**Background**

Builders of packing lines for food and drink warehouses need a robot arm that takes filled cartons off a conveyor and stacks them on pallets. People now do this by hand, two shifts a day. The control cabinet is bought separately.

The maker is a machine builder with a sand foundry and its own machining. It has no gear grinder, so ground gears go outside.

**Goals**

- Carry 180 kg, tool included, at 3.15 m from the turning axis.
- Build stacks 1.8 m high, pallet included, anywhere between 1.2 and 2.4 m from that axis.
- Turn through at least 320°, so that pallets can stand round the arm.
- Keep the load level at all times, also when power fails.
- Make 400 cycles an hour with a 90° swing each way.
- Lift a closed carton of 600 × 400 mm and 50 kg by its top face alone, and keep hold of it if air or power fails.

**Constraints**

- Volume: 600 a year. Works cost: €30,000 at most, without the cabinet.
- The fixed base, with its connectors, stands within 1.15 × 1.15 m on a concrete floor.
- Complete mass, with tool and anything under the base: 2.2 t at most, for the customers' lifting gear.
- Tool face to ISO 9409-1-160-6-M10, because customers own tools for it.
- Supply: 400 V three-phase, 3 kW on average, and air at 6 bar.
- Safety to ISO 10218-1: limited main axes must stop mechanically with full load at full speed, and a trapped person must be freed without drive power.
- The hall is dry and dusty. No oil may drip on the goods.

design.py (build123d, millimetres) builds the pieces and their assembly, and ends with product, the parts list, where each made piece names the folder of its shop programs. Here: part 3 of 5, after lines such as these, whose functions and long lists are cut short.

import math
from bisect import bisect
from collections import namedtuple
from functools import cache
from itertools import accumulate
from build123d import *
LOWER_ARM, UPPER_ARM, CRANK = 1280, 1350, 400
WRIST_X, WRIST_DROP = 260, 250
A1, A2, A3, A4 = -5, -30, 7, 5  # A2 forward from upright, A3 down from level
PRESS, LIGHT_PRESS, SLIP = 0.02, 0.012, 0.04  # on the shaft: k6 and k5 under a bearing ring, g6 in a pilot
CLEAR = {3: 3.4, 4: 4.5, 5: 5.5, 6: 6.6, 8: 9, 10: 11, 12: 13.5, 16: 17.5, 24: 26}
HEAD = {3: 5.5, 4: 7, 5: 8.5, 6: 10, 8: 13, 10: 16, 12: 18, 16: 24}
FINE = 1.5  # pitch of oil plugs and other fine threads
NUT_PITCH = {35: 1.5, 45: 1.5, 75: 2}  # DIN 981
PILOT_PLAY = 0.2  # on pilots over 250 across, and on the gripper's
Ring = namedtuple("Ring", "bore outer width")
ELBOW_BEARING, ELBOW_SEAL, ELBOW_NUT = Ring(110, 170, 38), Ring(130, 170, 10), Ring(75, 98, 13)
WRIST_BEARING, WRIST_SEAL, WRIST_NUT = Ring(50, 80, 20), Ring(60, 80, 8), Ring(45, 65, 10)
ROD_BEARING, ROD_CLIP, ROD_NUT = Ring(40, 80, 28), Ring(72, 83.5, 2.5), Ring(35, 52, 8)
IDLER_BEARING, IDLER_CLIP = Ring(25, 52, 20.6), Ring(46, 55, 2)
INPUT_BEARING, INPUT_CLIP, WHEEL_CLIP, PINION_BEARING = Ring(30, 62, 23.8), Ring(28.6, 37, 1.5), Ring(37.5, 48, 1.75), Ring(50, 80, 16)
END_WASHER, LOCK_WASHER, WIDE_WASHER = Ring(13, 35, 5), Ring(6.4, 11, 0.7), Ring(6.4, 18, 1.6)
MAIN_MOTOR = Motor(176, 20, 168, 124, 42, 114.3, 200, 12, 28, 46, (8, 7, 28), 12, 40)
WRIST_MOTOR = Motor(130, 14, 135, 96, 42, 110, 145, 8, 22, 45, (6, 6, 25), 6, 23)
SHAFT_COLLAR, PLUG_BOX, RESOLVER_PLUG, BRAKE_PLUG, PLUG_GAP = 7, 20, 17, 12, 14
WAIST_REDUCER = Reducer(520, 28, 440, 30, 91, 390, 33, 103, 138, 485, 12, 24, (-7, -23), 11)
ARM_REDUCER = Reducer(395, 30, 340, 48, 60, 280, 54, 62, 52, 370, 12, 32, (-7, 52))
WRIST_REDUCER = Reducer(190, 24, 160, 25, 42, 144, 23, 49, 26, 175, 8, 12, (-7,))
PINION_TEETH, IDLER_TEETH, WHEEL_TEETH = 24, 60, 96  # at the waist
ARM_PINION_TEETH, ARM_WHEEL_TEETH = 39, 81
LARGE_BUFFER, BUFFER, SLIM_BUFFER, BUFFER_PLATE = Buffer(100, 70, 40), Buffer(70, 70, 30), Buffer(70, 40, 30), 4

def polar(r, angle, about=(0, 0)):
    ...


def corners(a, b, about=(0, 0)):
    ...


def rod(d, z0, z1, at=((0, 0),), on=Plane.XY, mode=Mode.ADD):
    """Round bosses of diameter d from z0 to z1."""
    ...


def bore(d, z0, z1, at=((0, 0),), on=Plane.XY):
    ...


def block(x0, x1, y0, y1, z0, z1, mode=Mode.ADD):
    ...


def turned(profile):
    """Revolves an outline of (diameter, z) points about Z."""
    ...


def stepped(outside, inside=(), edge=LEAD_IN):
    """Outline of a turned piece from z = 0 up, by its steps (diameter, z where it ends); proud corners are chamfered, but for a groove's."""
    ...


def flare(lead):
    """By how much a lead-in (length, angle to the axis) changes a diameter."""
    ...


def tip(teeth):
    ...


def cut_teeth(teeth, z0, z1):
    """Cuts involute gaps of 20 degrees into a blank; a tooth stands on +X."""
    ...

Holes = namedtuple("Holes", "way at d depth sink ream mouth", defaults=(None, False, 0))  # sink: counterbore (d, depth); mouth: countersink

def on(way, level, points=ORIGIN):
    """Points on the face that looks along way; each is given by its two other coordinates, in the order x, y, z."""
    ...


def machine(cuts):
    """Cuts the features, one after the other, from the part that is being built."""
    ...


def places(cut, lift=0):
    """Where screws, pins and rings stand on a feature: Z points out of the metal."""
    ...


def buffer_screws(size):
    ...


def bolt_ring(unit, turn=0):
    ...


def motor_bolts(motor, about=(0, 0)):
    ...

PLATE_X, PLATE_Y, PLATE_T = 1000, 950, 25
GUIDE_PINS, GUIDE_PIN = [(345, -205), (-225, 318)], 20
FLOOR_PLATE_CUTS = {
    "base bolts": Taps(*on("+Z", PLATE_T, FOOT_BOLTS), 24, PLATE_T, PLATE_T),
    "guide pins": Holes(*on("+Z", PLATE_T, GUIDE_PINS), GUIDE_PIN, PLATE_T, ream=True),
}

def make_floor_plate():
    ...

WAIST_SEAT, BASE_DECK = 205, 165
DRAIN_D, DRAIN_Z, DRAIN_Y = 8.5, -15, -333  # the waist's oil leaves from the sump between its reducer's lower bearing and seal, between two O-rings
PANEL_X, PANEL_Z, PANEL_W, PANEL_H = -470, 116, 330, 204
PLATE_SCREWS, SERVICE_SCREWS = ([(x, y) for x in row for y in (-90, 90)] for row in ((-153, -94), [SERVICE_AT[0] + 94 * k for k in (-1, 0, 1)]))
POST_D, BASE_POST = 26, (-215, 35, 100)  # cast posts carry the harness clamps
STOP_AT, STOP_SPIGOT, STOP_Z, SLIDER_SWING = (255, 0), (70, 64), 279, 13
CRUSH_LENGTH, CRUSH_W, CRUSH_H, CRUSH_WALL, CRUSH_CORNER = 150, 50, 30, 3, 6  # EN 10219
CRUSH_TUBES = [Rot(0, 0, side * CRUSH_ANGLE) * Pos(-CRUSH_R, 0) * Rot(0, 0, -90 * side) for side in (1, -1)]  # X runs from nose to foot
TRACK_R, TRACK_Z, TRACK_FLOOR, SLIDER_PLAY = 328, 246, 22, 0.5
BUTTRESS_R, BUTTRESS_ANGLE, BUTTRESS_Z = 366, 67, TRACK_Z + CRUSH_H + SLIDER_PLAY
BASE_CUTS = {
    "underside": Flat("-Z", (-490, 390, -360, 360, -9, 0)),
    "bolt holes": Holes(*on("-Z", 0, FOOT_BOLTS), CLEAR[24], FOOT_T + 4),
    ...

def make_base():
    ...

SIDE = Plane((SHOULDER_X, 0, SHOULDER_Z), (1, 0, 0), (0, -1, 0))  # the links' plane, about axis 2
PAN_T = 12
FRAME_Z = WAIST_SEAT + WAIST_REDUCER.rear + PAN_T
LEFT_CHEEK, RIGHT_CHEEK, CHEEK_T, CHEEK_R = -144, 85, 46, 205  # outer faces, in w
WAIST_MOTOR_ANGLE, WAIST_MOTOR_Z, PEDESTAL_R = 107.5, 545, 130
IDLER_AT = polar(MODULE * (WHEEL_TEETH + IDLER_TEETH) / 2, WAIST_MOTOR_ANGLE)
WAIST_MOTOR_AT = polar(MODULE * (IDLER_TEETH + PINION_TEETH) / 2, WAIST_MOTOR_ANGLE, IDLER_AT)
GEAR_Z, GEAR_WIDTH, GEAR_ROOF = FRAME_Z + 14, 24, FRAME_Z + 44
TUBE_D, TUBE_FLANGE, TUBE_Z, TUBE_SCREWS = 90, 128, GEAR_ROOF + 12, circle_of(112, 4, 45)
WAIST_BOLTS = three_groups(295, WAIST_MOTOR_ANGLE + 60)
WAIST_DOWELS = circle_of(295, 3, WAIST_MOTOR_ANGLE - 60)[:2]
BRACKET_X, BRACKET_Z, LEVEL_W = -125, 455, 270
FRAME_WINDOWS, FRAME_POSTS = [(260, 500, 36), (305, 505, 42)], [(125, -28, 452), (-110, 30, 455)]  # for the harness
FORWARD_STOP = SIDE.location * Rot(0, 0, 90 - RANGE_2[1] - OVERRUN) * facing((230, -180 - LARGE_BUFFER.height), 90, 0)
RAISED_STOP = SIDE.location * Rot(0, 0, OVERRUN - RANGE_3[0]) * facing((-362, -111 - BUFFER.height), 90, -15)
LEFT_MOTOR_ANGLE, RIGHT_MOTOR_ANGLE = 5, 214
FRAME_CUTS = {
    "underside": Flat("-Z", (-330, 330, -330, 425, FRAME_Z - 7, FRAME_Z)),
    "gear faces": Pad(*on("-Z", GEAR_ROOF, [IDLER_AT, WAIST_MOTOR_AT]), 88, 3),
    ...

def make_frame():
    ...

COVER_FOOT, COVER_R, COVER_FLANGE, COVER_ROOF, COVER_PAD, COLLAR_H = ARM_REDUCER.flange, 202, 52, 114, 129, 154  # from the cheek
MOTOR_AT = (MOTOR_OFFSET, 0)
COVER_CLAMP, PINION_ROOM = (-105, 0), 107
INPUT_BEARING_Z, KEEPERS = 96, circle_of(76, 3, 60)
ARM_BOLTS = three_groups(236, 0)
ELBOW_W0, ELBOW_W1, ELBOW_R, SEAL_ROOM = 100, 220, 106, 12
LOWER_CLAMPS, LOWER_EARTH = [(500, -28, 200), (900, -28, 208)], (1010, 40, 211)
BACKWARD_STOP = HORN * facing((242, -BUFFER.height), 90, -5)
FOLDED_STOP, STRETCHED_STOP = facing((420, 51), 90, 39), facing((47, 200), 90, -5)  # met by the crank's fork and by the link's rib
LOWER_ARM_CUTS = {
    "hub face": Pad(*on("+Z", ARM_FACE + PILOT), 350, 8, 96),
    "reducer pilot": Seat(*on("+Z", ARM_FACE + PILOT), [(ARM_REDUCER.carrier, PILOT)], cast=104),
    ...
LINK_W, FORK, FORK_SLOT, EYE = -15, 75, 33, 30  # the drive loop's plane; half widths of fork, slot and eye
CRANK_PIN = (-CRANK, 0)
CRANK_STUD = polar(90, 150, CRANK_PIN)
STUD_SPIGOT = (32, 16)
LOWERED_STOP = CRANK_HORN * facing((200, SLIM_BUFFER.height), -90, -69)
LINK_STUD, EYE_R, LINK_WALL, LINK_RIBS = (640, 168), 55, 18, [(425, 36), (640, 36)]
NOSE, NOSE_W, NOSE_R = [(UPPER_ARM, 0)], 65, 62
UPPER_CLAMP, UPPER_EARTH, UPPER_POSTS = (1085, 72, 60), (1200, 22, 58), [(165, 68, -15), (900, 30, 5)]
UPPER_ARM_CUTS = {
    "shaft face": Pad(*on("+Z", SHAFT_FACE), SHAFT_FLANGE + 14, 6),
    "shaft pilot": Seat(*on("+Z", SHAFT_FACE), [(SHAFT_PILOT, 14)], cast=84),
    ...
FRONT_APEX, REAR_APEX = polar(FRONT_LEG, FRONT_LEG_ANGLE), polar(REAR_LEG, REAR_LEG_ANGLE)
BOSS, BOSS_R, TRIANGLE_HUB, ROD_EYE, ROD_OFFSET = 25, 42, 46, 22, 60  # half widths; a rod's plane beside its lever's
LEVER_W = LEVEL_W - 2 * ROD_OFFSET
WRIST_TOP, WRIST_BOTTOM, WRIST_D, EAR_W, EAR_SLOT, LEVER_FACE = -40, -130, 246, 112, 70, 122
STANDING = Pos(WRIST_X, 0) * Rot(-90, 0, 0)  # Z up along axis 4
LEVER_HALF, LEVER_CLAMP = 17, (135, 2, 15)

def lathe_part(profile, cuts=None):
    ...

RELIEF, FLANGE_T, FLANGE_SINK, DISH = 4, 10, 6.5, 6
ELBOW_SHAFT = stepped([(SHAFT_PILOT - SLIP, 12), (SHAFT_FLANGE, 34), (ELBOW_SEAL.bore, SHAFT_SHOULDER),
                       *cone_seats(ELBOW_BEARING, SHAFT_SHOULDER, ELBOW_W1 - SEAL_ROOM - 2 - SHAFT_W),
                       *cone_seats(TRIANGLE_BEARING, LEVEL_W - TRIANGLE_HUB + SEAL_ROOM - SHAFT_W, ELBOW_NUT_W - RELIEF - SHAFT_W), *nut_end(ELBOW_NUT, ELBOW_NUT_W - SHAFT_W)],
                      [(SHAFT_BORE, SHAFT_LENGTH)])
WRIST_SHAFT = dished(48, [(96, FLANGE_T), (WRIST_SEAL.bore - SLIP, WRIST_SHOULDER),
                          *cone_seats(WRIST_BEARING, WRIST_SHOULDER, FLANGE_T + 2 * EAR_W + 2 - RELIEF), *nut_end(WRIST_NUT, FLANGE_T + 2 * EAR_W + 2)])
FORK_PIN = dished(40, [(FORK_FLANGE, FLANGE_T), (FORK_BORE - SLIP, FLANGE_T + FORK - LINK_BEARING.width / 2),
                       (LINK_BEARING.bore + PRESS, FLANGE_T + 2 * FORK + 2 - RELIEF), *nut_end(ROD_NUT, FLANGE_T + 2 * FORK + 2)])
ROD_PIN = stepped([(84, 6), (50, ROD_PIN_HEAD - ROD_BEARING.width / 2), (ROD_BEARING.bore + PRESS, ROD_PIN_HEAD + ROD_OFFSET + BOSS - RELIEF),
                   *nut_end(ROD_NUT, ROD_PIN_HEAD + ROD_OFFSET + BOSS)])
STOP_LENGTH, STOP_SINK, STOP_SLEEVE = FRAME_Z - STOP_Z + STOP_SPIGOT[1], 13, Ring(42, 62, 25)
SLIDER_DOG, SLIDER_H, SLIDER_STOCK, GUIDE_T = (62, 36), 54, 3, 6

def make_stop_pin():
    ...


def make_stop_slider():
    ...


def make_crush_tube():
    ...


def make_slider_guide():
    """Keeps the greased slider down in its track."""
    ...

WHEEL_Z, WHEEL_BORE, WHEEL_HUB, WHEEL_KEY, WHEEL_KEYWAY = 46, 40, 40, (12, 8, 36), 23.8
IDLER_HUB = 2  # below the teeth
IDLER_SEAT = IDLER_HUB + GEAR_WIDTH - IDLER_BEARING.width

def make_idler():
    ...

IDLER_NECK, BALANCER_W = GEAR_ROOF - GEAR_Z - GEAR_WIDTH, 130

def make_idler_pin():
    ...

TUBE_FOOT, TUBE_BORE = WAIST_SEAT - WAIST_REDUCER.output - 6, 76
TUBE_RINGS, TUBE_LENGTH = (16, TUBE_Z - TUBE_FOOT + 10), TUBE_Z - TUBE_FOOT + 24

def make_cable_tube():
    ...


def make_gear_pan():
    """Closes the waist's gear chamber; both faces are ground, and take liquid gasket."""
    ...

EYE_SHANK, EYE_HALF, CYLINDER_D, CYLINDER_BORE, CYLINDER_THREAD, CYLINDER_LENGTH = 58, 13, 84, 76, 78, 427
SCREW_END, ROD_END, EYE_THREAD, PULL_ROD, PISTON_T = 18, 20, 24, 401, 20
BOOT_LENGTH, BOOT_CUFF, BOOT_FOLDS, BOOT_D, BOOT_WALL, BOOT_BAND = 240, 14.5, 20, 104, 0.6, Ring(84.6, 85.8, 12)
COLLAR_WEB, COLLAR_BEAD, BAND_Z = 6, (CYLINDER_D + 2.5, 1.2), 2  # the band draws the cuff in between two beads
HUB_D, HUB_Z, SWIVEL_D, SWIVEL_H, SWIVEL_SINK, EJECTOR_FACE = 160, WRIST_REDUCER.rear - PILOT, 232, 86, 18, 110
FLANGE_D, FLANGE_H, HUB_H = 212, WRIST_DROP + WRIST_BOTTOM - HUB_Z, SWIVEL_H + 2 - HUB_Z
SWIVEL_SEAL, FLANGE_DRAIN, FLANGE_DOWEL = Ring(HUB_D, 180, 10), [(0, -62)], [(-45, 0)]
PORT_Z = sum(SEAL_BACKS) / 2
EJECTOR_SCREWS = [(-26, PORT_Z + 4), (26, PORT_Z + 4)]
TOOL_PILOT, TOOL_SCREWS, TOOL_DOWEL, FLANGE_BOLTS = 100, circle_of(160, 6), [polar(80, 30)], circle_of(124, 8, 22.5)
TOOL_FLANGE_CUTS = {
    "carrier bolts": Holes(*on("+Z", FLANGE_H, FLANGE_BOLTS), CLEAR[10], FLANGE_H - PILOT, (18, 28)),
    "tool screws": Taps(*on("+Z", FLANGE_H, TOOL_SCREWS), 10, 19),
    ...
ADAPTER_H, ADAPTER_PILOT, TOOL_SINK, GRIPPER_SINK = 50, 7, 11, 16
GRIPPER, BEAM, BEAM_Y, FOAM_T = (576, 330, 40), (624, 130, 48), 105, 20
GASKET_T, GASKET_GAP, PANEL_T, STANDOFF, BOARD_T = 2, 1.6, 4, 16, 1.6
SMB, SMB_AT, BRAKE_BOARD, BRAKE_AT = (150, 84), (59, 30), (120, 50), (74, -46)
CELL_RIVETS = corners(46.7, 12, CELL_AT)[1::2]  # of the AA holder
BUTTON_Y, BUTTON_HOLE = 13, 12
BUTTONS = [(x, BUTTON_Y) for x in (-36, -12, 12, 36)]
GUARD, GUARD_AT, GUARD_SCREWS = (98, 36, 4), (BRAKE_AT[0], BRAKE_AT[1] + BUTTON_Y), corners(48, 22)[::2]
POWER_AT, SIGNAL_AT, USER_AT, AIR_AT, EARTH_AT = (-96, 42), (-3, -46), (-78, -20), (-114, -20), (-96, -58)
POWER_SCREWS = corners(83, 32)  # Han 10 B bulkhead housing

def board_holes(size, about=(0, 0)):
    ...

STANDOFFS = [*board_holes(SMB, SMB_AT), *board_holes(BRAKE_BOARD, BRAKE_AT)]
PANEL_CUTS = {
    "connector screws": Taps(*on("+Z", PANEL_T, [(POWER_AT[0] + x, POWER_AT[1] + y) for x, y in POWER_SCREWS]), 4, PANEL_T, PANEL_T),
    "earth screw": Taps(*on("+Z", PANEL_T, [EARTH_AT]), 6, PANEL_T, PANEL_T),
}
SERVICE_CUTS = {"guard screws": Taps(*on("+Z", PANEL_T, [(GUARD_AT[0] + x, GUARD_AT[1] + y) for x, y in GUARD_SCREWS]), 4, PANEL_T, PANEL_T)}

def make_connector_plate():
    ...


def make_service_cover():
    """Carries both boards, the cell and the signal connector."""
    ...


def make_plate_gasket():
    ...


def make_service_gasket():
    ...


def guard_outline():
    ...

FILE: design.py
def make_button_guard():
    with BuildPart() as guard:
        extrude(guard_outline(), GUARD[2])
    return guard.part


def bare_board(size, rivets=()):
    with BuildPart() as board:
        with BuildSketch():
            Rectangle(*size)
            with Locations(*board_holes(size)):
                Circle(4.3 / 2, mode=Mode.SUBTRACT)
        extrude(amount=BOARD_T)
        if rivets:
            bore(2.5, 0, BOARD_T, rivets)
    return board.part


def make_measurement_board():
    return bare_board(SMB, CELL_RIVETS)


def make_brake_board():
    return bare_board(BRAKE_BOARD)


# ---------------------------------------------------------------- standard parts
def hexagon(across, z0, z1, mode=Mode.ADD):
    with BuildSketch(Plane.XY.offset(z0)) as outline:
        RegularPolygon(across / 2, 6, major_radius=False)
    extrude(outline.sketch, z1 - z0, mode=mode)


@cache
def cap_screw(d, length):
    with BuildPart() as screw:
        turned([(0, -length), (d - 1, -length), (d, 0.5 - length), (d, 0), (HEAD[d], 0), (HEAD[d], 0.9 * d), (HEAD[d] - 0.2 * d, d), (0, d)])
        hexagon({4: 3, 5: 4, 6: 5, 8: 6, 10: 8, 12: 10, 16: 14}[d], 0.45 * d, d, Mode.SUBTRACT)
    return screw.part


def hex_bolt(d, length, across, head):
    with BuildPart() as bolt:
        rod(d, -length, 0)
        hexagon(across, 0, head)
    return bolt.part


@cache
def ring(size):
    return lathe_part([(size.bore, 0), (size.outer, 0), (size.outer, size.width), (size.bore, size.width)])


@cache
def dowel(d, length):
    return lathe_part(stepped([(d, length)], edge=d / 10))


@cache
def o_ring(inside, cord):
    with BuildPart() as seal:
        Torus((inside + cord) / 2, cord / 2)
    return seal.part


@cache
def lip_seal(size):
    """Its lip is drawn a little into the shaft."""
    d, outer, w = size
    wall = (outer - d) / 4
    return lathe_part([(d + wall / 2, 0), (outer, 0), (outer, w), (outer - wall, w), (outer - wall, 2.5), (d + 1.2 * wall, 2.5), (d + wall, w - 1), (d - 0.2, w - 1), (d - 0.2, w - 2.5)])


@cache
def bearing(size, outer, taper=0, width=None, corner=0):
    """One ring of a bearing, with half of its rolling elements; the wide face of a taper roller's cone is on top, and its corner clears the shaft's fillet."""
    mid, w = (size.bore + size.outer) / 2 + (0.04 if outer else -0.04), size.width
    race = [(mid - taper, 0), (mid + taper, w)] if taper else [(mid, 0), (mid, w / 4), (mid + 3, w / 4 + 1), (mid + 3, 3 * w / 4 - 1), (mid, 3 * w / 4), (mid, w)]
    more = ((width or w) - w) / 2
    plain = [(size.bore + 2 * corner, w)] * bool(corner) + [(size.bore, w - corner), (size.bore, 0)]
    wide = [(mid - 3, w + more), (size.bore, w + more), (size.bore, -more), (mid - 3, -more)] if more else plain
    return lathe_part(race + ([(size.outer, w), (size.outer, 0)] if outer else wide))


@cache
def circlip(size):
    with BuildPart() as clip:
        add(ring(size))
        block(0, size.outer, -6, 6, 0, size.width, Mode.SUBTRACT)
    return clip.part


@cache
def locknut(size):
    with BuildPart() as nut:
        turned([(size.bore, 0), (size.outer, 0), (size.outer, size.width - 2), (size.outer - 6, size.width), (size.bore, size.width)])
        with PolarLocations(size.outer / 2, 4):
            Box(5, 6, 3 * size.width, mode=Mode.SUBTRACT)
    return nut.part


@cache
def oil_plug():
    with BuildPart() as plug:
        turned([(0, -12), (16, -12), (16, 0), (21, 0), (21, 4), (0, 4)])
        hexagon(8, -4, 4, Mode.SUBTRACT)
    return plug.part


def taper_plug():
    with BuildPart() as plug:
        rod(16, -8, 0)
        hexagon(8, -4, 0, Mode.SUBTRACT)
    return plug.part


@cache
def key(shaft, size, z, oversize=PRESS):
    """DIN 6885 A, where it lies in its shaft, from z up."""
    wide, high, long = size
    with BuildPart() as part:
        with BuildSketch(Plane.YZ.offset(shaft / 2 - high / 2 - 0.5)):
            with Locations((0, z + long / 2)):
                SlotOverall(long, wide + oversize, rotation=90)
        extrude(amount=high)
    return part.part


def motor_key(motor, oversize=PRESS):
    return key(motor.shaft, motor.key, 4 - motor.shaft_length, oversize)


def wheel_key(oversize=PRESS):
    return key(WHEEL_BORE, WHEEL_KEY, WHEEL_Z + 2, oversize)


def make_grease_nipple():
    with BuildPart() as nipple:
        turned([(0, -5.5), (6, -5.5), (6, 3), (4.5, 5), (6.5, 7.5), (4.5, 10), (0, 10)])
        hexagon(7, 0, 3)
    return nipple.part


# ---------------------------------------------------------------- servo motors: the flange stands on z = 0, the shaft points down
def motor_sockets(motor):
    """Mouths of the sockets for power, resolver and brake, which look along +X."""
    return [(motor.square / 2 + PLUG_BOX, k * (PLUG_GAP + (motor.plug + RESOLVER_PLUG) / 2), motor.length - 25) for k in (0, -1, 1)]


@cache
def motor_stator(motor):
    half, neck = motor.square / 2, motor.shaft + 10.06
    with BuildPart() as stator:
        with BuildSketch():
            RectangleRounded(motor.square, motor.square, 14)
        extrude(amount=motor.flange)
        with BuildSketch():
            RectangleRounded(motor.square - 4, motor.square - 4, 14)
            with Locations(*corners(motor.square, motor.square)):
                RectangleRounded(0.37 * motor.square, 0.37 * motor.square, 14, mode=Mode.SUBTRACT)
        extrude(amount=motor.length)
        chamfer(stator.faces().sort_by(Axis.Z)[-1].edges(), 3)
        top = motor.length + motor.cap_length
        turned([(0, -6), (motor.spigot - SLIP, -6), (motor.spigot - SLIP, -4.8), (motor.spigot - 3.2, -4.8), (motor.spigot - 3.2, -2), (motor.spigot - SLIP, -2),
                (motor.spigot - SLIP, 1), (motor.cap - 20, 1), (motor.cap - 20, motor.length), (motor.cap, motor.length), (motor.cap - 4, top - 5), (motor.cap - 14, top), (0, top)])
        wide, high = motor.plug / 2 + PLUG_GAP + RESOLVER_PLUG + 3, 21
        block(half - 4, half + PLUG_BOX - 6, -wide, wide, motor.length - 25 - high, motor.length - 25 + high)
        for (x, y, z), d in zip(motor_sockets(motor), (motor.plug, RESOLVER_PLUG, BRAKE_PLUG)):
            rod(d, half, x, [(y, z)], Plane.YZ)
            bore(d - 3, x - 2, x, [(y, z)], Plane.YZ)
        bore(CLEAR[motor.screw], 0, motor.flange, motor_bolts(motor))
        bore(neck, -6, top - 6)
        bore(half + 2, motor.flange, motor.length - 50)
        bore(0.66 * motor.square, motor.length - 42, motor.length - 10)
        bore(motor.cap - 24, motor.length, top - 6)
    return stator.part


@cache
def motor_rotor(motor):
    d, core = motor.shaft, motor.square / 2
    with BuildPart() as rotor:
        turned([(0, -motor.shaft_length), (d, -motor.shaft_length), (d, -SHAFT_COLLAR), (d + 10, -SHAFT_COLLAR), (d + 10, motor.flange + 0.1), (core, motor.flange + 0.1),
                (core, motor.length - 50.1), (d + 10, motor.length - 50.1), (d + 10, motor.length + 26), (0, motor.length + 26)])
        add(motor_key(motor, 0), mode=Mode.SUBTRACT)
        bore(motor.end_screw, -motor.shaft_length, 26 - motor.shaft_length)
    return rotor.part


def motor_brake(motor):
    return ring(Ring(motor.shaft + 10.4, 0.66 * motor.square, 32))


def motor_resolver(motor):
    return ring(Ring(motor.shaft + 10.4, 66, 24))


# ---------------------------------------------------------------- cycloidal reducers: the case's flange stands on z = 0
MAIN_BEARING = 12  # width of each angular-contact ring


def reducer_bearings(unit):
    return (10 + unit.sump - unit.front, unit.back - 10 - MAIN_BEARING)


def reducer_seal(unit):
    return Ring(unit.carrier, unit.carrier + min(20, unit.spigot - unit.carrier - 8), 8)


@cache
def reducer_case(unit, drain=None):
    play = PILOT_PLAY if unit.spigot > 250 else SLIP
    pilot, outer, seal, pins = unit.spigot - play, unit.outer - play, reducer_seal(unit).outer, unit.carrier - 2.9
    z0, z1 = reducer_bearings(unit)
    with BuildPart() as case:
        turned([(seal, -unit.front), (pilot, -unit.front), (pilot, 0), (outer, 0), (outer, unit.flange),
                (pilot, unit.flange), (pilot, unit.back), (seal, unit.back), (seal, z1), (pins, z1), (pins, z0 + MAIN_BEARING), (seal, z0 + MAIN_BEARING)])
        bore(CLEAR[unit.screw], 0, unit.flange, bolt_ring(unit))
        add([Pos(0, 0, z - 2) * ring(Ring(pilot - 4.7, outer, 4)) for z in unit.rings], mode=Mode.SUBTRACT)
        if drain:
            bore(DRAIN_D, seal / 2 - 1, pilot / 2, [(0, drain)], Plane.XZ)
            block(-DRAIN_D / 2, DRAIN_D / 2, -seal / 2 - 4, 0, drain, z0 + MAIN_BEARING + 4, Mode.SUBTRACT)  # the oil's way past the bearing
    return case.part


def reducer_bearing(unit):
    return ring(Ring(unit.carrier + 0.02, reducer_seal(unit).outer, MAIN_BEARING))


def carrier_body(unit):
    d, (z0, z1) = unit.carrier - SLIP, reducer_bearings(unit)
    turned([(0, -unit.output), (d, -unit.output), (d, z0 + MAIN_BEARING - 0.1), (d - 3, z0 + MAIN_BEARING - 0.1), (d - 3, z1 + 0.1), (d, z1 + 0.1), (d, unit.rear), (0, unit.rear)])


TUBE_LEAD = (12, 20)  # takes the cable tube and its O-ring in, out of sight, as the frame is lowered


def make_waist_carrier():
    unit = WAIST_REDUCER
    with BuildPart() as carrier:
        carrier_body(unit)
        bore(TUBE_D + 0.2, -unit.output, unit.rear)
        add(Pos(0, 0, -5 - TUBE_LEAD[0]) * Solid.make_cone(TUBE_D / 2, (TUBE_D + flare(TUBE_LEAD)) / 2, TUBE_LEAD[0]), mode=Mode.SUBTRACT)
        bore(unit.hollow, -5, unit.rear)
        bore(unit.hollow + 10, -5, 7)
        bore(CLEAR[16], -unit.output, unit.rear, WAIST_BOLTS)
        bore(16 + SLIP, unit.rear - 20, unit.rear, WAIST_DOWELS)
    return carrier.part


def make_waist_centre_gear():
    stem, z = WAIST_REDUCER.hollow - 0.06, GEAR_Z - WAIST_SEAT
    with BuildPart() as wheel:
        turned([(100, -4.95), (stem + 10, -4.95), (stem + 10, 6.95), (stem, 6.95), (stem, z), (tip(WHEEL_TEETH), z), (tip(WHEEL_TEETH), z + GEAR_WIDTH),
                (100 + flare(TUBE_LEAD), z + GEAR_WIDTH), (100, z + GEAR_WIDTH - TUBE_LEAD[0])])
        cut_teeth(WHEEL_TEETH, z, z + GEAR_WIDTH)
    return wheel.part


CARRIER_SINK = 18


@cache
def make_arm_carrier():
    unit = ARM_REDUCER
    with BuildPart() as carrier:
        carrier_body(unit)
        bore(unit.hollow, 0, unit.rear)
        bore(70, WHEEL_Z - 4, unit.rear)
        machine({"bolts": Holes(*on("+Z", unit.rear, ARM_BOLTS), CLEAR[16], unit.rear + unit.output, (26, CARRIER_SINK))})
    return carrier.part


@cache
def make_arm_input_gear():
    """The reducer's own pinion shaft, with its plain end finished to order."""
    hub, top = WHEEL_Z + WHEEL_HUB, INPUT_BEARING_Z + INPUT_BEARING.width
    seat, journal = WHEEL_BORE + PRESS, INPUT_BEARING.bore + LIGHT_PRESS
    with BuildPart() as shaft:
        turned(stepped([(ARM_REDUCER.hollow - 1, WHEEL_Z), (seat, hub), (WHEEL_CLIP.bore, hub + WHEEL_CLIP.width + 0.1), (seat, INPUT_BEARING_Z),
                        (journal, top), (INPUT_CLIP.bore, top + INPUT_CLIP.width + 0.1), (journal, top + 4)], edge=0.5))
        add(wheel_key(0), mode=Mode.SUBTRACT)
    return shaft.part


def make_wrist_carrier():
    unit = WRIST_REDUCER
    with BuildPart() as carrier:
        carrier_body(unit)
        bore(unit.hollow, -unit.output, 20)
        bore(10, unit.rear - 22, unit.rear, FLANGE_BOLTS)
        bore(10 + SLIP, unit.rear - 16, unit.rear, FLANGE_DOWEL)
        bore(DRAIN_D, -unit.output, unit.rear, FLANGE_DRAIN)
    return carrier.part


INPUT_END = -90


def make_wrist_input_gear():
    """Sits on the motor's shaft, in the motor's coordinates."""
    motor, stem = WRIST_MOTOR, WRIST_REDUCER.hollow - 0.1
    with BuildPart() as gear:
        turned([(CLEAR[6], INPUT_END), (stem, INPUT_END), (stem, -58), (40, -58), (40, -SHAFT_COLLAR), (motor.shaft, -SHAFT_COLLAR),
                (motor.shaft, -motor.shaft_length - 1), (CLEAR[6], -motor.shaft_length - 1)])
        block(0, 13.8, -motor.key[0] / 2, motor.key[0] / 2, -motor.shaft_length, 0, Mode.SUBTRACT)
    return gear.part


# ---------------------------------------------------------------- small bought parts
def make_boot():
    """Its cuffs are drawn a little into tube and collar; its folds clear the tube."""
    pitch = (BOOT_LENGTH - 2 * BOOT_CUFF) / BOOT_FOLDS
    grip, cuff, root = CYLINDER_D - 0.3, CYLINDER_D + 0.9, CYLINDER_D + 3

    def folds(low, high, trough, crest):
        fold = ((low, trough), (high, pitch / 2 - crest), (high, pitch / 2 + crest), (low, pitch - trough))
        return [(d, BOOT_CUFF + k * pitch + z) for k in range(BOOT_FOLDS) for d, z in fold]
    outside, inside = folds(root + 2 * BOOT_WALL, BOOT_D, 1.1, 1.7), folds(root, BOOT_D - 2 * BOOT_WALL, 1.7, 1.1)
    neck = BOOT_CUFF - COLLAR_BEAD[1]
    upper = [(root, neck), (grip, neck), (grip, 0), (cuff, 0), (cuff, neck - BOOT_WALL), (root + 2 * BOOT_WALL, neck - BOOT_WALL)]
    return lathe_part([*upper, *outside, *((d, BOOT_LENGTH - z) for d, z in upper[::-1]), *inside[::-1]])


def make_breather():
    with BuildPart() as breather:
        rod(10, -COLLAR_WEB, 7)
        hexagon(13, 0, 4)
        bore(6, -COLLAR_WEB, 5)
    return breather.part


@cache
def grommet(hole, length):
    """A flanged rubber bush, drawn 2.5% or at least 0.9 over its hole; the flange stands on z = 0."""
    inside, outside = hole - 5.2, hole + max(0.025 * hole, 0.9)
    return lathe_part([(inside, -length), (outside, -length), (outside, 0), (hole + 7, 0), (hole + 7, 2), (inside + 3, 2), (inside, 0.5)])


def buffer(size):
    with BuildPart() as pad:
        with BuildSketch():
            RectangleRounded(size.length, size.width, 5)
        extrude(amount=size.height)
        chamfer(pad.faces().sort_by(Axis.Z)[-1].edges(), 2)
        machine({"screws": Holes(*on("+Z", size.height, buffer_screws(size)), CLEAR[6], size.height, (11, size.height - BUFFER_PLATE))})
    return pad.part


def make_flow_valve():
    with BuildPart() as valve:
        rod(5, -7, 0)
        hexagon(8, 0, 4)
        bore(2, -7, 4)
    return valve.part


TRUNK, ARM_BUNDLE, BRANCH, CLAMP_FOOT = 44, 19, 24, 14


def clamp_eye(d):
    return (0, d / 2 + 13, d / 2 + 13)


@cache
def cable_clamp(d):
    """The cable runs along X."""
    eye = clamp_eye(d)[1:]
    with BuildPart() as clamp:
        block(-8, 8, -8, 8, 0, CLAMP_FOOT)
        block(-8, 8, 0, eye[0], CLAMP_FOOT - 5, CLAMP_FOOT)
        rod(d + 8, -8, 8, [eye], Plane.YZ)
        bore(d, -8, 8, [eye], Plane.YZ)
        bore(CLEAR[6], 0, CLAMP_FOOT)
    return clamp.part


EJECTOR_T, EJECTOR_PORTS = 30, [(-16, 50), (16, 50)]


def make_ejector():
    """In the swivel ring's coordinates."""
    across, face = Plane.XZ, EJECTOR_FACE + EJECTOR_T
    with BuildPart() as ejector:
        block(-40, 40, EJECTOR_FACE, face, 36, SWIVEL_H - 2)
        fillet(ejector.edges().filter_by(Axis.Y), 4)
        bore(CLEAR[5], -EJECTOR_FACE, -face, EJECTOR_SCREWS, across)
        bore(8.5, -EJECTOR_FACE, -EJECTOR_FACE - 15, [(0, PORT_Z)], across)
        rod(14, -face, -face - 8, EJECTOR_PORTS, across)
        bore(8.2, -face - 6, -face - 8, EJECTOR_PORTS, across)
    return ejector.part


def make_power_connector():
    with BuildPart() as connector:
        block(-46.5, 46.5, -21.5, 21.5, 0, 5)
        block(-36.5, 36.5, -21.5, 21.5, 5, 29)
        block(-33, 33, -18, 18, 12, 29, Mode.SUBTRACT)
        block(-31, 31, -17, 17, -16, 0)
        bore(CLEAR[4], 0, 5, POWER_SCREWS)
    return connector.part


@cache
def bulkhead(d, way):
    """A round panel connector or air union: its collar stands on z = 0, and a nut holds it from behind."""
    with BuildPart() as part:
        rod(d, -16, 20)
        hexagon(d + 5, 0, 4)
        bore(*way, 20)
    return part.part

@cache
def panel_nut(d):
    with BuildPart() as nut:
        hexagon(d + 5, 0, 4)
        bore(d, 0, 4)
    return nut.part


def make_earth_nut():
    with BuildPart() as nut:
        hexagon(10, 0, 5.2)
        bore(6, 0, 5.2)
    return nut.part


def make_standoff():
    return ring(Ring(4, 7.1, STANDOFF))


def make_brake_button():
    with BuildPart() as button:
        block(-6, 6, -6, 6, 0, 8)
        rod(10, 8, STANDOFF + PANEL_T - 0.5)
        rod(BUTTON_HOLE + 3, STANDOFF - 4, STANDOFF)  # its collar seals on the back of the plate
    return button.part


# ---------------------------------------------------------------- where the links stand
FLIP = Rot(180, 0, 0)
LEAN, DIP = 90 - A2, -A3  # directions of the two arms in the links' plane
ELBOW_AT, PIN_AT, STUD_AT = polar(LOWER_ARM, LEAN), polar(-CRANK, DIP), (Rot(0, 0, DIP) * Pos(CRANK_STUD)).position
FLOOR = Rot(0, 0, -90)
BASE = FLOOR * Pos(0, 0, PLATE_T)
FRAME = BASE * Rot(0, 0, A1)
LINKS = FRAME * SIDE.location
LOWER = LINKS * Rot(0, 0, LEAN)
CRANKED = LINKS * Rot(0, 0, DIP)
UPPER = LINKS * Pos(ELBOW_AT) * Rot(0, 0, DIP)
PARALLEL = LINKS * Pos(*PIN_AT, LINK_W) * Rot(0, 0, LEAN)
BRACKET = LINKS * Pos(0, 0, LEVEL_W)
TRIANGLE = BRACKET * Pos(ELBOW_AT)
LOWER_ROD = BRACKET * Pos(*REAR_APEX, ROD_OFFSET) * Rot(0, 0, LEAN)
UPPER_ROD = TRIANGLE * Pos(*FRONT_APEX, -ROD_OFFSET) * Rot(0, 0, DIP)
WRIST = LINKS * Pos(polar(UPPER_ARM, DIP, ELBOW_AT))
LEVER = WRIST * Pos(0, 0, LEVER_W)
HAND = WRIST * Pos(WRIST_X, WRIST_BOTTOM) * Rot(90, 0, 0)
FLANGE = HAND * Rot(0, 0, -A4) * Pos(0, 0, HUB_Z)
TOOL = FLANGE * Pos(0, 0, FLANGE_H)
GRIP = TOOL * Pos(0, 0, ADAPTER_H)
BEAMS = [GRIP * Rot(0, 0, a) * Pos(0, BEAM_Y, GRIPPER[2]) for a in (0, 180)]

TRACK = BASE * Pos(0, 0, TRACK_Z)
WAIST_MOTOR = FRAME * Pos(*WAIST_MOTOR_AT, WAIST_MOTOR_Z)
WAIST_ROTOR = WAIST_MOTOR * Rot(0, 0, WAIST_MOTOR_ANGLE)
IDLER_GEAR = FRAME * Pos(*IDLER_AT, GEAR_Z - IDLER_HUB) * Rot(0, 0, WAIST_MOTOR_ANGLE + 180 / IDLER_TEETH)
CHEEKS = [LINKS * Pos(0, 0, RIGHT_CHEEK), LINKS * Pos(0, 0, LEFT_CHEEK) * FLIP]  # axis 2, axis 3
CARRIERS = [LOWER * Pos(0, 0, RIGHT_CHEEK), CRANKED * Pos(0, 0, LEFT_CHEEK) * FLIP]
COVERS = [cheek * Rot(0, 0, a) for cheek, a in zip(CHEEKS, (RIGHT_MOTOR_ANGLE, -LEFT_MOTOR_ANGLE))]
SPUR_RATIO = ARM_WHEEL_TEETH / ARM_PINION_TEETH
ROTORS = [WAIST_ROTOR, *(cover * Pos(*MOTOR_AT, COVER_PAD) for cover in COVERS)]
MOTORS = [WAIST_MOTOR * Rot(0, 0, 180), *(rotor * Rot(0, 0, 90) for rotor in ROTORS[1:])]
HAND_MOTOR = WRIST * STANDING * Pos(0, 0, WRIST_TOP) * Rot(0, 0, -90)

# Pins point from their heads toward their nuts, and stand at the middle of their bearings.
FORK_PINS = [CRANKED * Pos(*CRANK_PIN, LINK_W), PARALLEL * Pos(LOWER_ARM, 0)]
TAIL = UPPER * Pos(*CRANK_PIN, LINK_W)
ROD_EYES = [LOWER_ROD, LOWER_ROD * Pos(LOWER_ARM, 0), UPPER_ROD, UPPER_ROD * Pos(UPPER_ARM, 0)]
ROD_PINS = [eye * turn for eye, turn in zip(ROD_EYES, (FLIP, FLIP, Rot(), FLIP))]
ELBOW_RINGS = [UPPER * Pos(0, 0, ELBOW_W0) * FLIP, UPPER * Pos(0, 0, ELBOW_W1)]
TRIANGLE_RINGS = [UPPER * Pos(0, 0, LEVEL_W) * turn * Pos(0, 0, TRIANGLE_HUB) for turn in (FLIP, Rot())]
NOSE_RINGS = [WRIST * turn * Pos(0, 0, NOSE_W) for turn in (FLIP, Rot())]
STOPS = {LARGE_BUFFER: [FRAME * FORWARD_STOP], BUFFER: [FRAME * RAISED_STOP, LOWER * BACKWARD_STOP, LOWER * STRETCHED_STOP],
         SLIM_BUFFER: [LOWER * FOLDED_STOP, CRANKED * LOWERED_STOP]}
STOP_BODIES = ["frame", "frame", "lower arm", "lower arm", "lower arm", "crank"]

BALANCER_TOP = (Pos(PIN_AT) * Rot(0, 0, LEAN) * Pos(LINK_STUD)).position
BALANCER_LINE = STUD_AT - BALANCER_TOP
BALANCER_TURN = Rot(0, 0, math.degrees(math.atan2(BALANCER_LINE.Y, BALANCER_LINE.X)))
TOP_EYES = [LINKS * Pos(BALANCER_TOP) * Pos(0, 0, LINK_W) * BALANCER_TURN * turn * Pos(0, 0, BALANCER_W) for turn in (FLIP, Rot())]
LOW_EYES = [eye * Pos(BALANCER_LINE.length, 0) * Rot(0, 0, 180) for eye in TOP_EYES]
CYLINDERS = [eye * Rot(0, 90, 0) for eye in TOP_EYES]  # Z runs from the upper eye to the lower
LID_Z = EYE_SHANK + FLANGE_T + CYLINDER_LENGTH - SCREW_END
PISTON_Z = BALANCER_LINE.length - EYE_SHANK - PULL_ROD
SPRING_FITTED = LID_Z - PISTON_Z
COLLAR_Z = PISTON_Z + PULL_ROD - COLLAR_WEB
BOOT_Z = COLLAR_Z + BOOT_CUFF - BOOT_LENGTH

PANEL = BASE * Plane((PANEL_X - GASKET_GAP, 0, PANEL_Z), (0, -1, 0), (-1, 0, 0)).location  # Z points out of the base
SERVICE = PANEL * Pos(0, 0, PANEL_T + GASKET_GAP)
TERMINAL_T = 1.5
EARTH_STUD = PANEL * Pos(*EARTH_AT, -TERMINAL_T) * FLIP  # behind the ring terminal
BONDS = [link * places(cuts["earth screw"])[0] for link, cuts in ((BASE, BASE_CUTS), (LOWER, LOWER_ARM_CUTS), (UPPER, UPPER_ARM_CUTS))]
BOND_LEADS = [(1, 0, 0), (-1, 0, 0), (-1, 0, 0)]
BOARDS = [SERVICE * Pos(*at, -STANDOFF) * Rot(0, 180, 0) for at in (SMB_AT, BRAKE_AT)]
CLAMPS = [COVERS[0] * Pos(*COVER_CLAMP, COVER_PAD + 2) * Rot(0, 0, 90 - RIGHT_MOTOR_ANGLE), *(LOWER * Pos(p) for p in LOWER_CLAMPS),
          UPPER * Pos(UPPER_POSTS[0]) * FLIP, UPPER * Pos(UPPER_POSTS[1]), UPPER * Pos(UPPER_CLAMP) * Rot(0, 0, 180), LEVER * Pos(LEVER_CLAMP) * Rot(0, 0, 160)]
TRUNK_CLAMPS, BRANCH_CLAMP = [BASE * Pos(BASE_POST) * FLIP, FRAME * Pos(FRAME_POSTS[0])], FRAME * Pos(FRAME_POSTS[1])


def point(place, *at):
    return [round(v, 3) for v in (place * Pos(*at or (0, 0, 0))).position]


def toward(place, *way):
    return [round(v, 6) for v in (place * Pos(Vector(*way or (0, 0, 1)).normalized())).position - place.position]


def along(frames, z):
    return [frame * Pos(0, 0, z) for frame in frames]


def seated(place, cut, lift=0):
    return [place * p for p in places(cut, lift)]


# ---------------------------------------------------------------- wiring
# Drives, contactors and the two-channel stop circuit are in the controller's cabinet; a stop cuts 400 V and LIFT, and the brakes close.
#   400 V from the four drives, power connector: screened 4x10 to the M40 plugs of motors 1 to 3 (29 A), 4x1.5 to motor 4's M23 (7 A); three times that for a second.
#     Their screens are clamped in the plugs' shells and on the connector's frame
#   PE, the leading contacts on that frame: to its plate, the base and both arms by wire, to frame and wrist by the motors' flanges on bare seats
#   LIFT, 24 V 2.9 A, signal connector: through the brake board to each brake, by a 600 V cable with a sealed M12 plug of its own
#   +24V, 3.2 A, signal connector: the release buttons (4 A fuse) and the measurement board (0.5 A fuse), which answers on LINK_A and LINK_B
#   resolver and thermistor of each motor: four twisted pairs from its M17 plug to the measurement board, which earths the screen
#   ejector: suction valve, blow-off valve and vacuum switch from the user connector (24 V 0.2 A), 6 bar from the air union
# A loop in the boards' leads lets the service cover come 300 out and turn round, to plug them in or change the cell; the connector plate stays on.
# The power modules and the user insert are wired with the harness, on the bench. Their leads reach 120 out through the plate, to be fixed in their housings from outside
def end(copy, by, place, at, out=(0, 0, 1), row=(1, 0, 0), **more):
    return {"on": copy, "by": by, "at": point(place, *at), "out": toward(place, *out), "row": toward(place, *row), **more}


def hold(place, at, way=(1, 0, 0), **by):
    return {"at": point(place, *at), "along": toward(place, *way), **by}


def led(place, *points):
    return [point(place, *at) for at in points]


AXES, INWARD, ALONG_X, ALONG_Y = (1, 2, 3, 4), (0, 0, -1), (1, 0, 0), (0, 1, 0)
PHASES = {"U": "brown", "V": "black", "W": "grey", "PE": "green-yellow"}
RESOLVER_CORES = {"white": "EXC{}", "brown": "0V", "green": "SIN{}P", "yellow": "SIN{}N", "grey": "COS{}P", "pink": "COS{}N", "blue": "PTC{}", "red": "0V", "black": "SCREEN"}
POWER_PINS = {f"{phase}{k}": point(PANEL, POWER_AT[0] + 12 * (k - 2.5), POWER_AT[1] + y, -16) for k in AXES for phase, y in zip(PHASES, (12, 4, -4, -14))}
POWER_PINS |= {name: point(PANEL, POWER_AT[0] + x, POWER_AT[1] - 14, -16) for name, x in (("PE5", -27), ("PE6", 27))}  # the lowest row is the frame's earth bar
ARM_HARNESS = {
    "name": "Manipulator", "after": "Clamp screw-1",
    "ends": {
        "power": end("Power connector-1", "screw", PANEL, (*POWER_AT, -16), INWARD, pins=POWER_PINS),
        "user": end("User connector-1", "solder", PANEL, (*USER_AT, PANEL_T - 16), INWARD),
        **{f"bond {k}": end(f"Bond screw-{k}", "ring M6", place, (0, 0, 0), out, (0, 0, 1)) for k, (place, out) in enumerate(zip(BONDS, BOND_LEADS), 1)},
        "air": end("Air union-1", "fitting", PANEL, (*AIR_AT, PANEL_T - 16), INWARD),
        "nozzle": end("Ejector-1", "fitting", HAND, (EJECTOR_PORTS[0][0], EJECTOR_FACE + EJECTOR_T + 8, EJECTOR_PORTS[0][1]), ALONG_Y),
        "valve": end("Ejector-1", "M12 5", HAND, (EJECTOR_PORTS[1][0], EJECTOR_FACE + EJECTOR_T + 8, EJECTOR_PORTS[1][1]), ALONG_Y),
        **{f"input {k}": {"board": "Measurement board-1", "ref": f"J{k}", "keyed": "axis number on a sleeve"} for k in AXES},
        **{f"brake {k}": {"board": "Brake board-1", "ref": f"J{k}", "keyed": "axis number on a sleeve"} for k in AXES},
        **{f"{name} {k}": end(f"Main motor stator-{k}" if k < 4 else "Wrist motor stator-1", plug, place, at, ALONG_X, ALONG_Y)
           for k, place in zip(AXES, [*MOTORS, HAND_MOTOR])
           for name, plug, at in zip(("motor", "resolver", "coil"), ("M40 6" if k < 4 else "M23 6", "M17 9", "M12 2"), motor_sockets(MAIN_MOTOR if k < 4 else WRIST_MOTOR))},
    },
    "holds": {
        "boards": hold(BASE, (-315, -85, 60)),
        "base": hold(TRUNK_CLAMPS[0], clamp_eye(TRUNK), by="Trunk clamp-1"),
        "frame": hold(TRUNK_CLAMPS[1], clamp_eye(TRUNK), by="Trunk clamp-2"),
        "rear": hold(BRANCH_CLAMP, clamp_eye(BRANCH), by="Branch clamp-1"),
        "fork 1": hold(FRAME, (-405, 200, 610), (0.1, 0.75, 0.65)),
        "fork 2": hold(FRAME, (332, -225, 476), (0.3, -0.95, 0)),
        "fork 3": hold(FRAME, (370, 325, 495), (0.7, 0.7, 0.05)),
        "fork 4": hold(WRIST, (165, -31, 190), (0.9, -0.3, 0.3)),
        **{f"clamp {k}": hold(place, clamp_eye(ARM_BUNDLE), by=f"Cable clamp-{k}") for k, place in enumerate(CLAMPS, 1)},
    },
    "runs": [
        ["user", 400, *led(BASE, (-380, 55, 85), (-340, 10, 120), (-290, 5, 95)), "base"], ["air", 410, *led(BASE, (-380, 122, 65), (-290, 115, 52), (-275, 50, 25)), "base"],
        {"via": ["power", 380, *led(BASE, (-385, 108, 160), (-335, 100, 105), (-305, 45, 68)), "base"], "cover": "ties"},
        {"via": ["boards", 410, *led(BASE, (-245, -85, 100), (-300, -72, 148), (-355, -50, 105), (-305, -30, 62)), "base"], "cover": "ties"},
        ["power", 310, "bond 1"], ["clamp 3", 125, "bond 2"], ["clamp 6", 120, "bond 3"],
        *([f"{name} {k}", length, "boards"] for name, lengths in (("input", (160, 160, 165, 185)), ("brake", (140, 140, 145, 145))) for k, length in zip(AXES, lengths)),
        # The cables lie greased and untied in a curl in the base, which winds up and opens as axis 1 turns; they twist by 125 degrees a metre at most.
        ["base", 1480, *led(BASE, (-110, -35, 55), (-35, -160, 35), (90, -230, 25), (215, -160, 25), (245, -35, 25), (150, 35, 30), (35, 5, 95), (0, 0, 200), (0, 0, 370), (35, 0, 455)), "frame"],
        *({"via": via, "cover": "grey braid"} for via in (
            ["frame", 700, *led(FRAME, (225, 55, 470), (245, 150, 440), (150, 215, 425), (35, 150, 440), (-45, 70, 470)), "rear", 420, *led(FRAME, (-200, 55, 495), (-335, 95, 535)), "fork 1"],
            ["frame", 345, *led(FRAME, (225, -25, 485), (292, -120, 482)), "fork 2"],
            ["frame", 450, *led(FRAME, (225, 55, 497), (270, 190, 500), (318, 270, 495)), "fork 3"],
            ["frame", 740, *led(FRAME, (230, -50, 505), (295, -190, 528), (355, -270, 615), (374, -235, 760)), "clamp 1",
             715, *led(LINKS, (50, 200, 240), (-110, 330, 240)), "clamp 2", 405, "clamp 3",
             1120, *led(LOWER, (1030, -7, 275), (1100, -7, 390), (1195, 0, 465), (LOWER_ARM, 0, 370), (LOWER_ARM, 0, 70)), *led(UPPER, (50, 20, -25)), "clamp 4",
             745, "clamp 5", 200, *led(UPPER, (990, 48, 55)), "clamp 6", 450, *led(WRIST, (-120, 70, 125), (0, 50, 175)), "clamp 7", 40, "fork 4"],
            *([f"fork {k}", length, f"motor {k}"] for k, length in zip(AXES, (185, 185, 206))), ["fork 4", 265, *led(WRIST, (255, 10, 250)), "motor 4"])),
        *([f"fork {k}", length, f"resolver {k}"] for k, length in zip(AXES, (245, 220, 265))),
        *([f"fork {k}", length, f"coil {k}"] for k, length in zip(AXES, (215, 230, 235))),
        *(["fork 4", length, *led(WRIST, at), name]
          for name, length, at in (("resolver 4", 235, (220, 10, 240)), ("coil 4", 300, (280, 10, 245)), ("nozzle", 255, (230, -110, 240)), ("valve", 270, (255, -115, 262)))),
    ],
    "wires": [["PE", a, b, f"{size} mm2 green-yellow flex"] for a, b, size in (("power.PE5", "bond 1.1", 10), ("power.PE6", "bond 2.1", 2.5), ("bond 2.1", "bond 3.1", 2.5))],
    "cables": [
        *({"kind": f"4x{size} screened robot cable 600 V", "from": "power", "to": f"motor {k}",
           "cores": [[phase + str(k) * (phase != "PE"), f"{phase}{k}", str(pin), colour, amps * (phase != "PE")] for (phase, colour), pin in zip(PHASES.items(), (1, 2, 6, 3))]}
          for k, (size, amps) in zip(AXES, [(10, 29)] * 3 + [(1.5, 7)])),
        *({"kind": "2x0.5 robot cable 600 V", "from": f"brake {k}", "to": f"coil {k}", "cores": [[f"BRAKE{k}", "1", "1", "red", 0.8], ["0V", "2", "2", "blue", 0.8]]} for k in AXES),
        *({"kind": "8x0.14 screened robot cable, twisted pairs, with drain wire", "from": f"input {k}", "to": f"resolver {k}",
           "cores": [[net.format(k), str(pin), str(pin), colour, 0.05] for pin, (colour, net) in enumerate(RESOLVER_CORES.items(), 1)]} for k in AXES),
        {"kind": "5x0.25 robot cable", "from": "user", "to": "valve",
         "cores": [[net, str(pin), str(pin), colour, 0.2] for pin, (net, colour) in enumerate((("TOOL_24V", "brown"), ("VALVE", "white"), ("TOOL_0V", "blue"), ("VACUUM", "black"), ("BLOW_OFF", "grey")), 1)]},
        {"kind": "PU hose 8x6", "d": 8, "from": "air", "to": "nozzle"},
    ],
}
PLATE_HARNESS = {
    "name": "Boards", "after": "Board screw-1",
    "ends": {"signal": end("Signal connector-1", "solder", SERVICE, (*SIGNAL_AT, PANEL_T - 16), INWARD, ALONG_Y, pitch=2.5),
             "link": {"board": "Measurement board-1", "ref": "J5"}, "supply": {"board": "Brake board-1", "ref": "J5"}},
    "runs": [{"via": ["signal", length, name], "cover": "twisted"} for name, length in (("link", 125), ("supply", 80))],
    "wires": [*([net, f"signal.{pin + 4}", f"link.{pin}", f"AWG24 {colour}", 0.2] for pin, (net, colour) in enumerate((("+24V", "red"), ("0V", "blue"), ("LINK_A", "white"), ("LINK_B", "green")), 1)),
              *([net, f"signal.{pin}", f"supply.{pin}", f"0.75 mm2 {colour}", 2.9] for pin, (net, colour) in enumerate((("LIFT", "orange"), ("0V", "blue"), ("+24V", "red"), ("0V", "blue")), 1))],
}
EARTH_HARNESS = {
    "name": "Earth bond", "after": "Earth nut-1",
    "ends": {"shell": end("Power connector-1", "screw", PANEL, (POWER_AT[0] - 27, POWER_AT[1], -16), INWARD),
             "stud": end("Earth screw-1", "ring M6", PANEL, (*EARTH_AT, 0), ALONG_Y, INWARD)},
    "runs": [["shell", 110, "stud"]],
    "wires": [["PE", "shell.1", "stud.1", "2.5 mm2 green-yellow flex"]],
}
HARNESSES = [ARM_HARNESS, PLATE_HARNESS, EARTH_HARNESS]


# ---------------------------------------------------------------- assembly
BODIES, COPIES, PLACES = {"base": []}, {}, {}
ROTOR_BODIES, FORK_BODIES, PIN_BODIES = ["rotor 1", "rotor 2", "rotor 3"], ["crank", "link"], ["frame", "triangle", "triangle", "wrist"]
CYLINDER_BODIES, PULL_BODIES = ["left cylinder", "right cylinder"], ["left pull rod", "right pull rod"]
INPUT_BODIES, BOND_BODIES = ["input 2", "input 3"], ["base", "lower arm", "upper arm"]
CLAMP_BODIES = ["frame", "lower arm", "lower arm", "upper arm", "upper arm", "upper arm", "wrist"]


def put(name, piece, bodies, frames):
    """Copies of a piece, shared out evenly among the bodies that carry them."""
    bodies = [bodies] if isinstance(bodies, str) else bodies
    COPIES[name] = [f"{name}-{k + 1}" for k in range(len(frames))]
    for k, (copy, frame) in enumerate(zip(COPIES[name], frames)):
        BODIES.setdefault(bodies[k * len(bodies) // len(frames)], []).append(copy)
        PLACES[copy] = frame
    return [frame * piece for frame in frames]


def of(*names, share=(1, 1)):
    """The copies of these pieces; share (k, n): the k-th of n equal lots."""
    k, n = share
    return [copy for name in names for copy in COPIES[name][(k - 1) * len(COPIES[name]) // n:k * len(COPIES[name]) // n]]


def step(copies, way, travel):
    return {"put": copies, "from": way, "travel": travel}


def fit(*names, share=(1, 1), side=1, travel=100):
    """Steps that bring copies in along their own axes, from above (side 1) or below; several names go in together."""
    ways = {}
    for copy in of(names[0], share=share):
        ways.setdefault(tuple(toward(PLACES[copy], 0, 0, side)), []).append(copy)
    return [step(copies + of(*names[1:], share=share), list(way), travel) for way, copies in ways.items()]


def group(name, *steps):
    return {"group": name, "steps": list(steps)}


def first(*names, share=(1, 1)):
    return {"put": of(*names, share=share)}


def joins(kind, name, *hosts):
    """Each copy of the piece is joined to the host in its place of the list."""
    copies = of(name)
    return [[copy, hosts[k * len(hosts) // len(copies)], kind] for k, copy in enumerate(copies)]


def hinge(name, fixed, moves, place, **more):
    return {"name": name, "type": "hinge", "on": fixed, "moves": moves, "at": point(place), "axis": toward(place), **more}


def loop(a, b, place):
    return {"between": [a, b], "at": point(place), "axis": toward(place)}


def from_pose(limits, pose):
    return [limit - pose for limit in limits]


def thread(male, d, pitch, z0, z1, at=(0, 0)):
    return {"male": male, "d": d, "pitch": pitch, "from": [*at, z0], "to": [*at, z1]}


def nut_thread(profile, nut):
    end = max(z for _, z in profile)
    return [thread(True, nut.bore, NUT_PITCH[nut.bore], end - nut.width - 2, end)]


THREADS = {
    "Elbow shaft": nut_thread(ELBOW_SHAFT, ELBOW_NUT), "Wrist shaft": nut_thread(WRIST_SHAFT, WRIST_NUT),
    "Fork pin": nut_thread(FORK_PIN, ROD_NUT), "Rod pin": nut_thread(ROD_PIN, ROD_NUT),
    "Balancer head": [thread(True, 16, 2, 0, ROD_END - RELIEF), thread(True, CYLINDER_THREAD, FINE, ROD_END + FLANGE_T + RELIEF, ROD_END + FLANGE_T + SCREW_END)],
    "Balancer tube": [thread(False, CYLINDER_THREAD, FINE, z, z + SCREW_END) for z in (0, CYLINDER_LENGTH - SCREW_END)],
    "Balancer lid": [thread(True, CYLINDER_THREAD, FINE, 0, SCREW_END - RELIEF)],
    "Balancer piston": [thread(False, 16, 2, 0, PISTON_T)],
    "Balancer rod": [thread(True, 16, 2, z, z + ROD_END - RELIEF) for z in (0, ROD_END + PULL_ROD + RELIEF)],
    "Balancer eye": [{"male": False, "d": 16, "pitch": 2, "from": [EYE_SHANK, 0, 0], "to": [EYE_SHANK - EYE_THREAD, 0, 0]}],
}


def made(material, finish, *names):
    return {name: {"folder": name.lower().replace(" ", "_"), "material": material, "finish": finish} | ({"threads": THREADS[name]} if name in THREADS else {}) for name in names}


def unit(title, finish="steel", material="steel", **grams):
    """The parts of one bought unit, with their grams; an underscore stands for a space."""
    return {name.replace("_", " "): {"bought": title, "finish": finish, "material": material, "grams": g} for name, g in grams.items()}


def threaded(title, grams, threads, finish="blackened steel"):
    return {"bought": title, "finish": finish, "material": "steel", "grams": grams, "threads": threads}


if __name__ == "__main__":
    assembly = Compound(children=[
        *put("Floor plate", make_floor_plate(), "base", [FLOOR]),  # Floor plate
        *put("Guide pin", dowel(GUIDE_PIN, 40), "base", seated(FLOOR, FLOOR_PLATE_CUTS["guide pins"], -22)),  # Guide pin
        *put("Base", make_base(), "base", [BASE]),  # Base
        *put("Base washer", ring(Ring(25, 44, 4)), "base", seated(BASE, BASE_CUTS["bolt seats"])),  # Base washer
        *put("Base bolt", hex_bolt(24, 65, 36, 15), "base", seated(BASE, BASE_CUTS["bolt seats"], 4)),  # Base bolt
        *put("Plate gasket", make_plate_gasket(), "base", along([PANEL], -GASKET_GAP)),  # Plate gasket
        *put("Connector plate", make_connector_plate(), "base", [PANEL]),  # Connector plate
        *put("Plate screw", cap_screw(6, 16), "base", [PANEL * Pos(*at, PANEL_T) for at in PLATE_SCREWS]),  # Plate screw
        *put("Service gasket", make_service_gasket(), "base", along([SERVICE], -GASKET_GAP)),  # Service gasket
        *put("Service cover", make_service_cover(), "base", [SERVICE]),  # Service cover
        *put("Service screw", cap_screw(6, 22), "base", [SERVICE * Pos(*at, PANEL_T) for at in SERVICE_SCREWS]),  # Service screw
        *put("Power connector", make_power_connector(), "base", [PANEL * Pos(*POWER_AT, PANEL_T)]),  # Power connector
        *put("Connector screw", cap_screw(4, 10), "base", seated(PANEL, PANEL_CUTS["connector screws"], 5)),  # Connector screw
        *put("Signal connector", bulkhead(25, (20, 8)), "base", [SERVICE * Pos(*SIGNAL_AT, PANEL_T)]),  # Signal connector
        *put("Signal nut", panel_nut(25), "base", [SERVICE * Pos(*SIGNAL_AT, -4)]),  # Signal nut
        *put("User connector", bulkhead(16, (10, 10)), "base", [PANEL * Pos(*USER_AT, PANEL_T)]),  # User connector
        *put("Air union", bulkhead(16, (8, -16)), "base", [PANEL * Pos(*AIR_AT, PANEL_T)]),  # Air union
        *put("Panel nut", panel_nut(16), "base", [PANEL * Pos(*at, -4) for at in (USER_AT, AIR_AT)]),  # Panel nut
        *put("Earth screw", cap_screw(6, 14), "base", seated(PANEL, PANEL_CUTS["earth screw"])),  # Earth screw
        *put("Earth washer", ring(LOCK_WASHER), "base", [EARTH_STUD]),  # Earth washer
        *put("Earth nut", make_earth_nut(), "base", along([EARTH_STUD], LOCK_WASHER.width)),  # Earth nut
        *put("Bond washer", ring(LOCK_WASHER), BOND_BODIES, along(BONDS, TERMINAL_T)),  # Bond washer
        *put("Bond screw", cap_screw(6, 12), BOND_BODIES, along(BONDS, TERMINAL_T + LOCK_WASHER.width)),  # Bond screw
        *put("Standoff", make_standoff(), "base", [SERVICE * Pos(*at, -STANDOFF) for at in STANDOFFS]),  # Standoff
        *put("Standoff screw", cap_screw(4, 10), "base", [SERVICE * Pos(*at, PANEL_T) for at in STANDOFFS]),  # Standoff screw
        *put("Measurement board", make_measurement_board(), "base", BOARDS[:1]),  # Measurement board
        *put("Brake board", make_brake_board(), "base", BOARDS[1:]),  # Brake board
        *put("Brake button", make_brake_button(), "base", [BOARDS[1] * Pos(at) * FLIP for at in BUTTONS]),  # Brake button
        *put("Button guard", make_button_guard(), "base", [SERVICE * Pos(*GUARD_AT, PANEL_T)]),  # Button guard
        *put("Guard screw", cap_screw(4, 10), "base", seated(SERVICE, SERVICE_CUTS["guard screws"], GUARD[2])),  # Guard screw
        *put("Board screw", cap_screw(4, 8), "base", [SERVICE * Pos(*at, -STANDOFF - BOARD_T) * FLIP for at in STANDOFFS]),  # Board screw
        *put("Waist reducer case", reducer_case(WAIST_REDUCER, DRAIN_Z), "base", along([BASE], WAIST_SEAT)),  # Waist reducer case
        *put("Waist reducer ring", o_ring(435, 3), "base", [BASE * Pos(0, 0, WAIST_SEAT + z) for z in WAIST_REDUCER.rings]),  # Waist reducer ring
        *put("Drain plug", taper_plug(), ["base", "flange"], seated(BASE, BASE_CUTS["drain plug"], -2) + seated(FLANGE, TOOL_FLANGE_CUTS["drain plug"], -2)),  # Drain plug
        *put("Waist reducer bearing", reducer_bearing(WAIST_REDUCER), "base", [BASE * Pos(0, 0, WAIST_SEAT + z) for z in reducer_bearings(WAIST_REDUCER)]),  # Waist reducer bearing
        *put("Waist reducer seal", lip_seal(reducer_seal(WAIST_REDUCER)), "base", [BASE * Pos(0, 0, WAIST_SEAT + 1 - WAIST_REDUCER.front), BASE * Pos(0, 0, WAIST_SEAT + WAIST_REDUCER.back - 1) * FLIP]),  # Waist reducer seal
        *put("Waist reducer carrier", make_waist_carrier(), "frame", along([FRAME], WAIST_SEAT)),  # Waist reducer carrier
        *put("Waist centre gear", make_waist_centre_gear(), "input 1", along([FRAME * Rot(0, 0, WAIST_MOTOR_ANGLE)], WAIST_SEAT)),  # Waist centre gear
        *put("Waist case bolt", cap_screw(12, 50), "base", seated(BASE, BASE_CUTS["reducer bolts"], WAIST_REDUCER.flange)),  # Waist case bolt
        *put("Waist carrier bolt", cap_screw(16, 180), "frame", seated(FRAME, FRAME_CUTS["carrier bolts"], PAN_T + WAIST_REDUCER.rear + WAIST_REDUCER.output)),  # Waist carrier bolt
        *put("Waist dowel", dowel(16, 50), "frame", seated(FRAME, FRAME_CUTS["carrier dowels"], -20)),  # Waist dowel
        *put("Frame", make_frame(), "frame", [FRAME]),  # Frame
        *put("Stop pin", make_stop_pin(), "frame", [FRAME * Pos(*STOP_AT, STOP_Z)]),  # Stop pin
        *put("Stop sleeve", ring(STOP_SLEEVE), "frame", [FRAME * Pos(*STOP_AT, STOP_Z)]),  # Stop sleeve
        *put("Stop screw", cap_screw(12, 110), "frame", [FRAME * Pos(*STOP_AT, STOP_Z + STOP_SINK) * FLIP]),  # Stop screw
        *put("Stop slider", make_stop_slider(), "stop slider", [TRACK]),  # Stop slider
        *put("Slider guide", make_slider_guide(), "base", along([BASE], BUTTRESS_Z)),  # Slider guide
        *put("Guide screw", cap_screw(6, 16), "base", seated(BASE, BASE_CUTS["guide screws"], GUIDE_T)),  # Guide screw
        *put("Crush tube", make_crush_tube(), "base", [TRACK * tube for tube in CRUSH_TUBES]),  # Crush tube
        *put("Crush tube screw", cap_screw(6, 16), "base", seated(BASE, BASE_CUTS["crush tube screws"], CRUSH_WALL)),  # Crush tube screw
        *put("Gear pan", make_gear_pan(), "frame", along([FRAME], FRAME_Z - PAN_T)),  # Gear pan
        *put("Pan screw", cap_screw(6, 25), "frame", seated(FRAME, FRAME_CUTS["pan screws"], PAN_T)),  # Pan screw
        *put("Cable tube", make_cable_tube(), "frame", along([FRAME], TUBE_FOOT)),  # Cable tube
        *put("Tube ring", o_ring(85, 3), "frame", [FRAME * Pos(0, 0, TUBE_FOOT + z) for z in TUBE_RINGS]),  # Tube ring
        *put("Tube grommet", grommet(TUBE_BORE, 15), "frame", [FRAME * Pos(0, 0, TUBE_FOOT) * FLIP, FRAME * Pos(0, 0, TUBE_FOOT + TUBE_LENGTH)]),  # Tube grommet
        *put("Tube screw", cap_screw(6, 16), "frame", seated(FRAME, FRAME_CUTS["tube screws"], 8)),  # Tube screw
        *put("Idler pin", make_idler_pin(), "frame", seated(FRAME, FRAME_CUTS["idler pin"], 1 - STUD_SPIGOT[1])),  # Idler pin
        *put("Idler", make_idler(), "idler", [IDLER_GEAR]),  # Idler
        *put("Idler bearing outer", bearing(IDLER_BEARING, True), "idler", along([IDLER_GEAR], IDLER_SEAT)),  # Idler bearing outer
        *put("Idler bearing inner", bearing(IDLER_BEARING, False), "frame", along([IDLER_GEAR], IDLER_SEAT)),  # Idler bearing inner
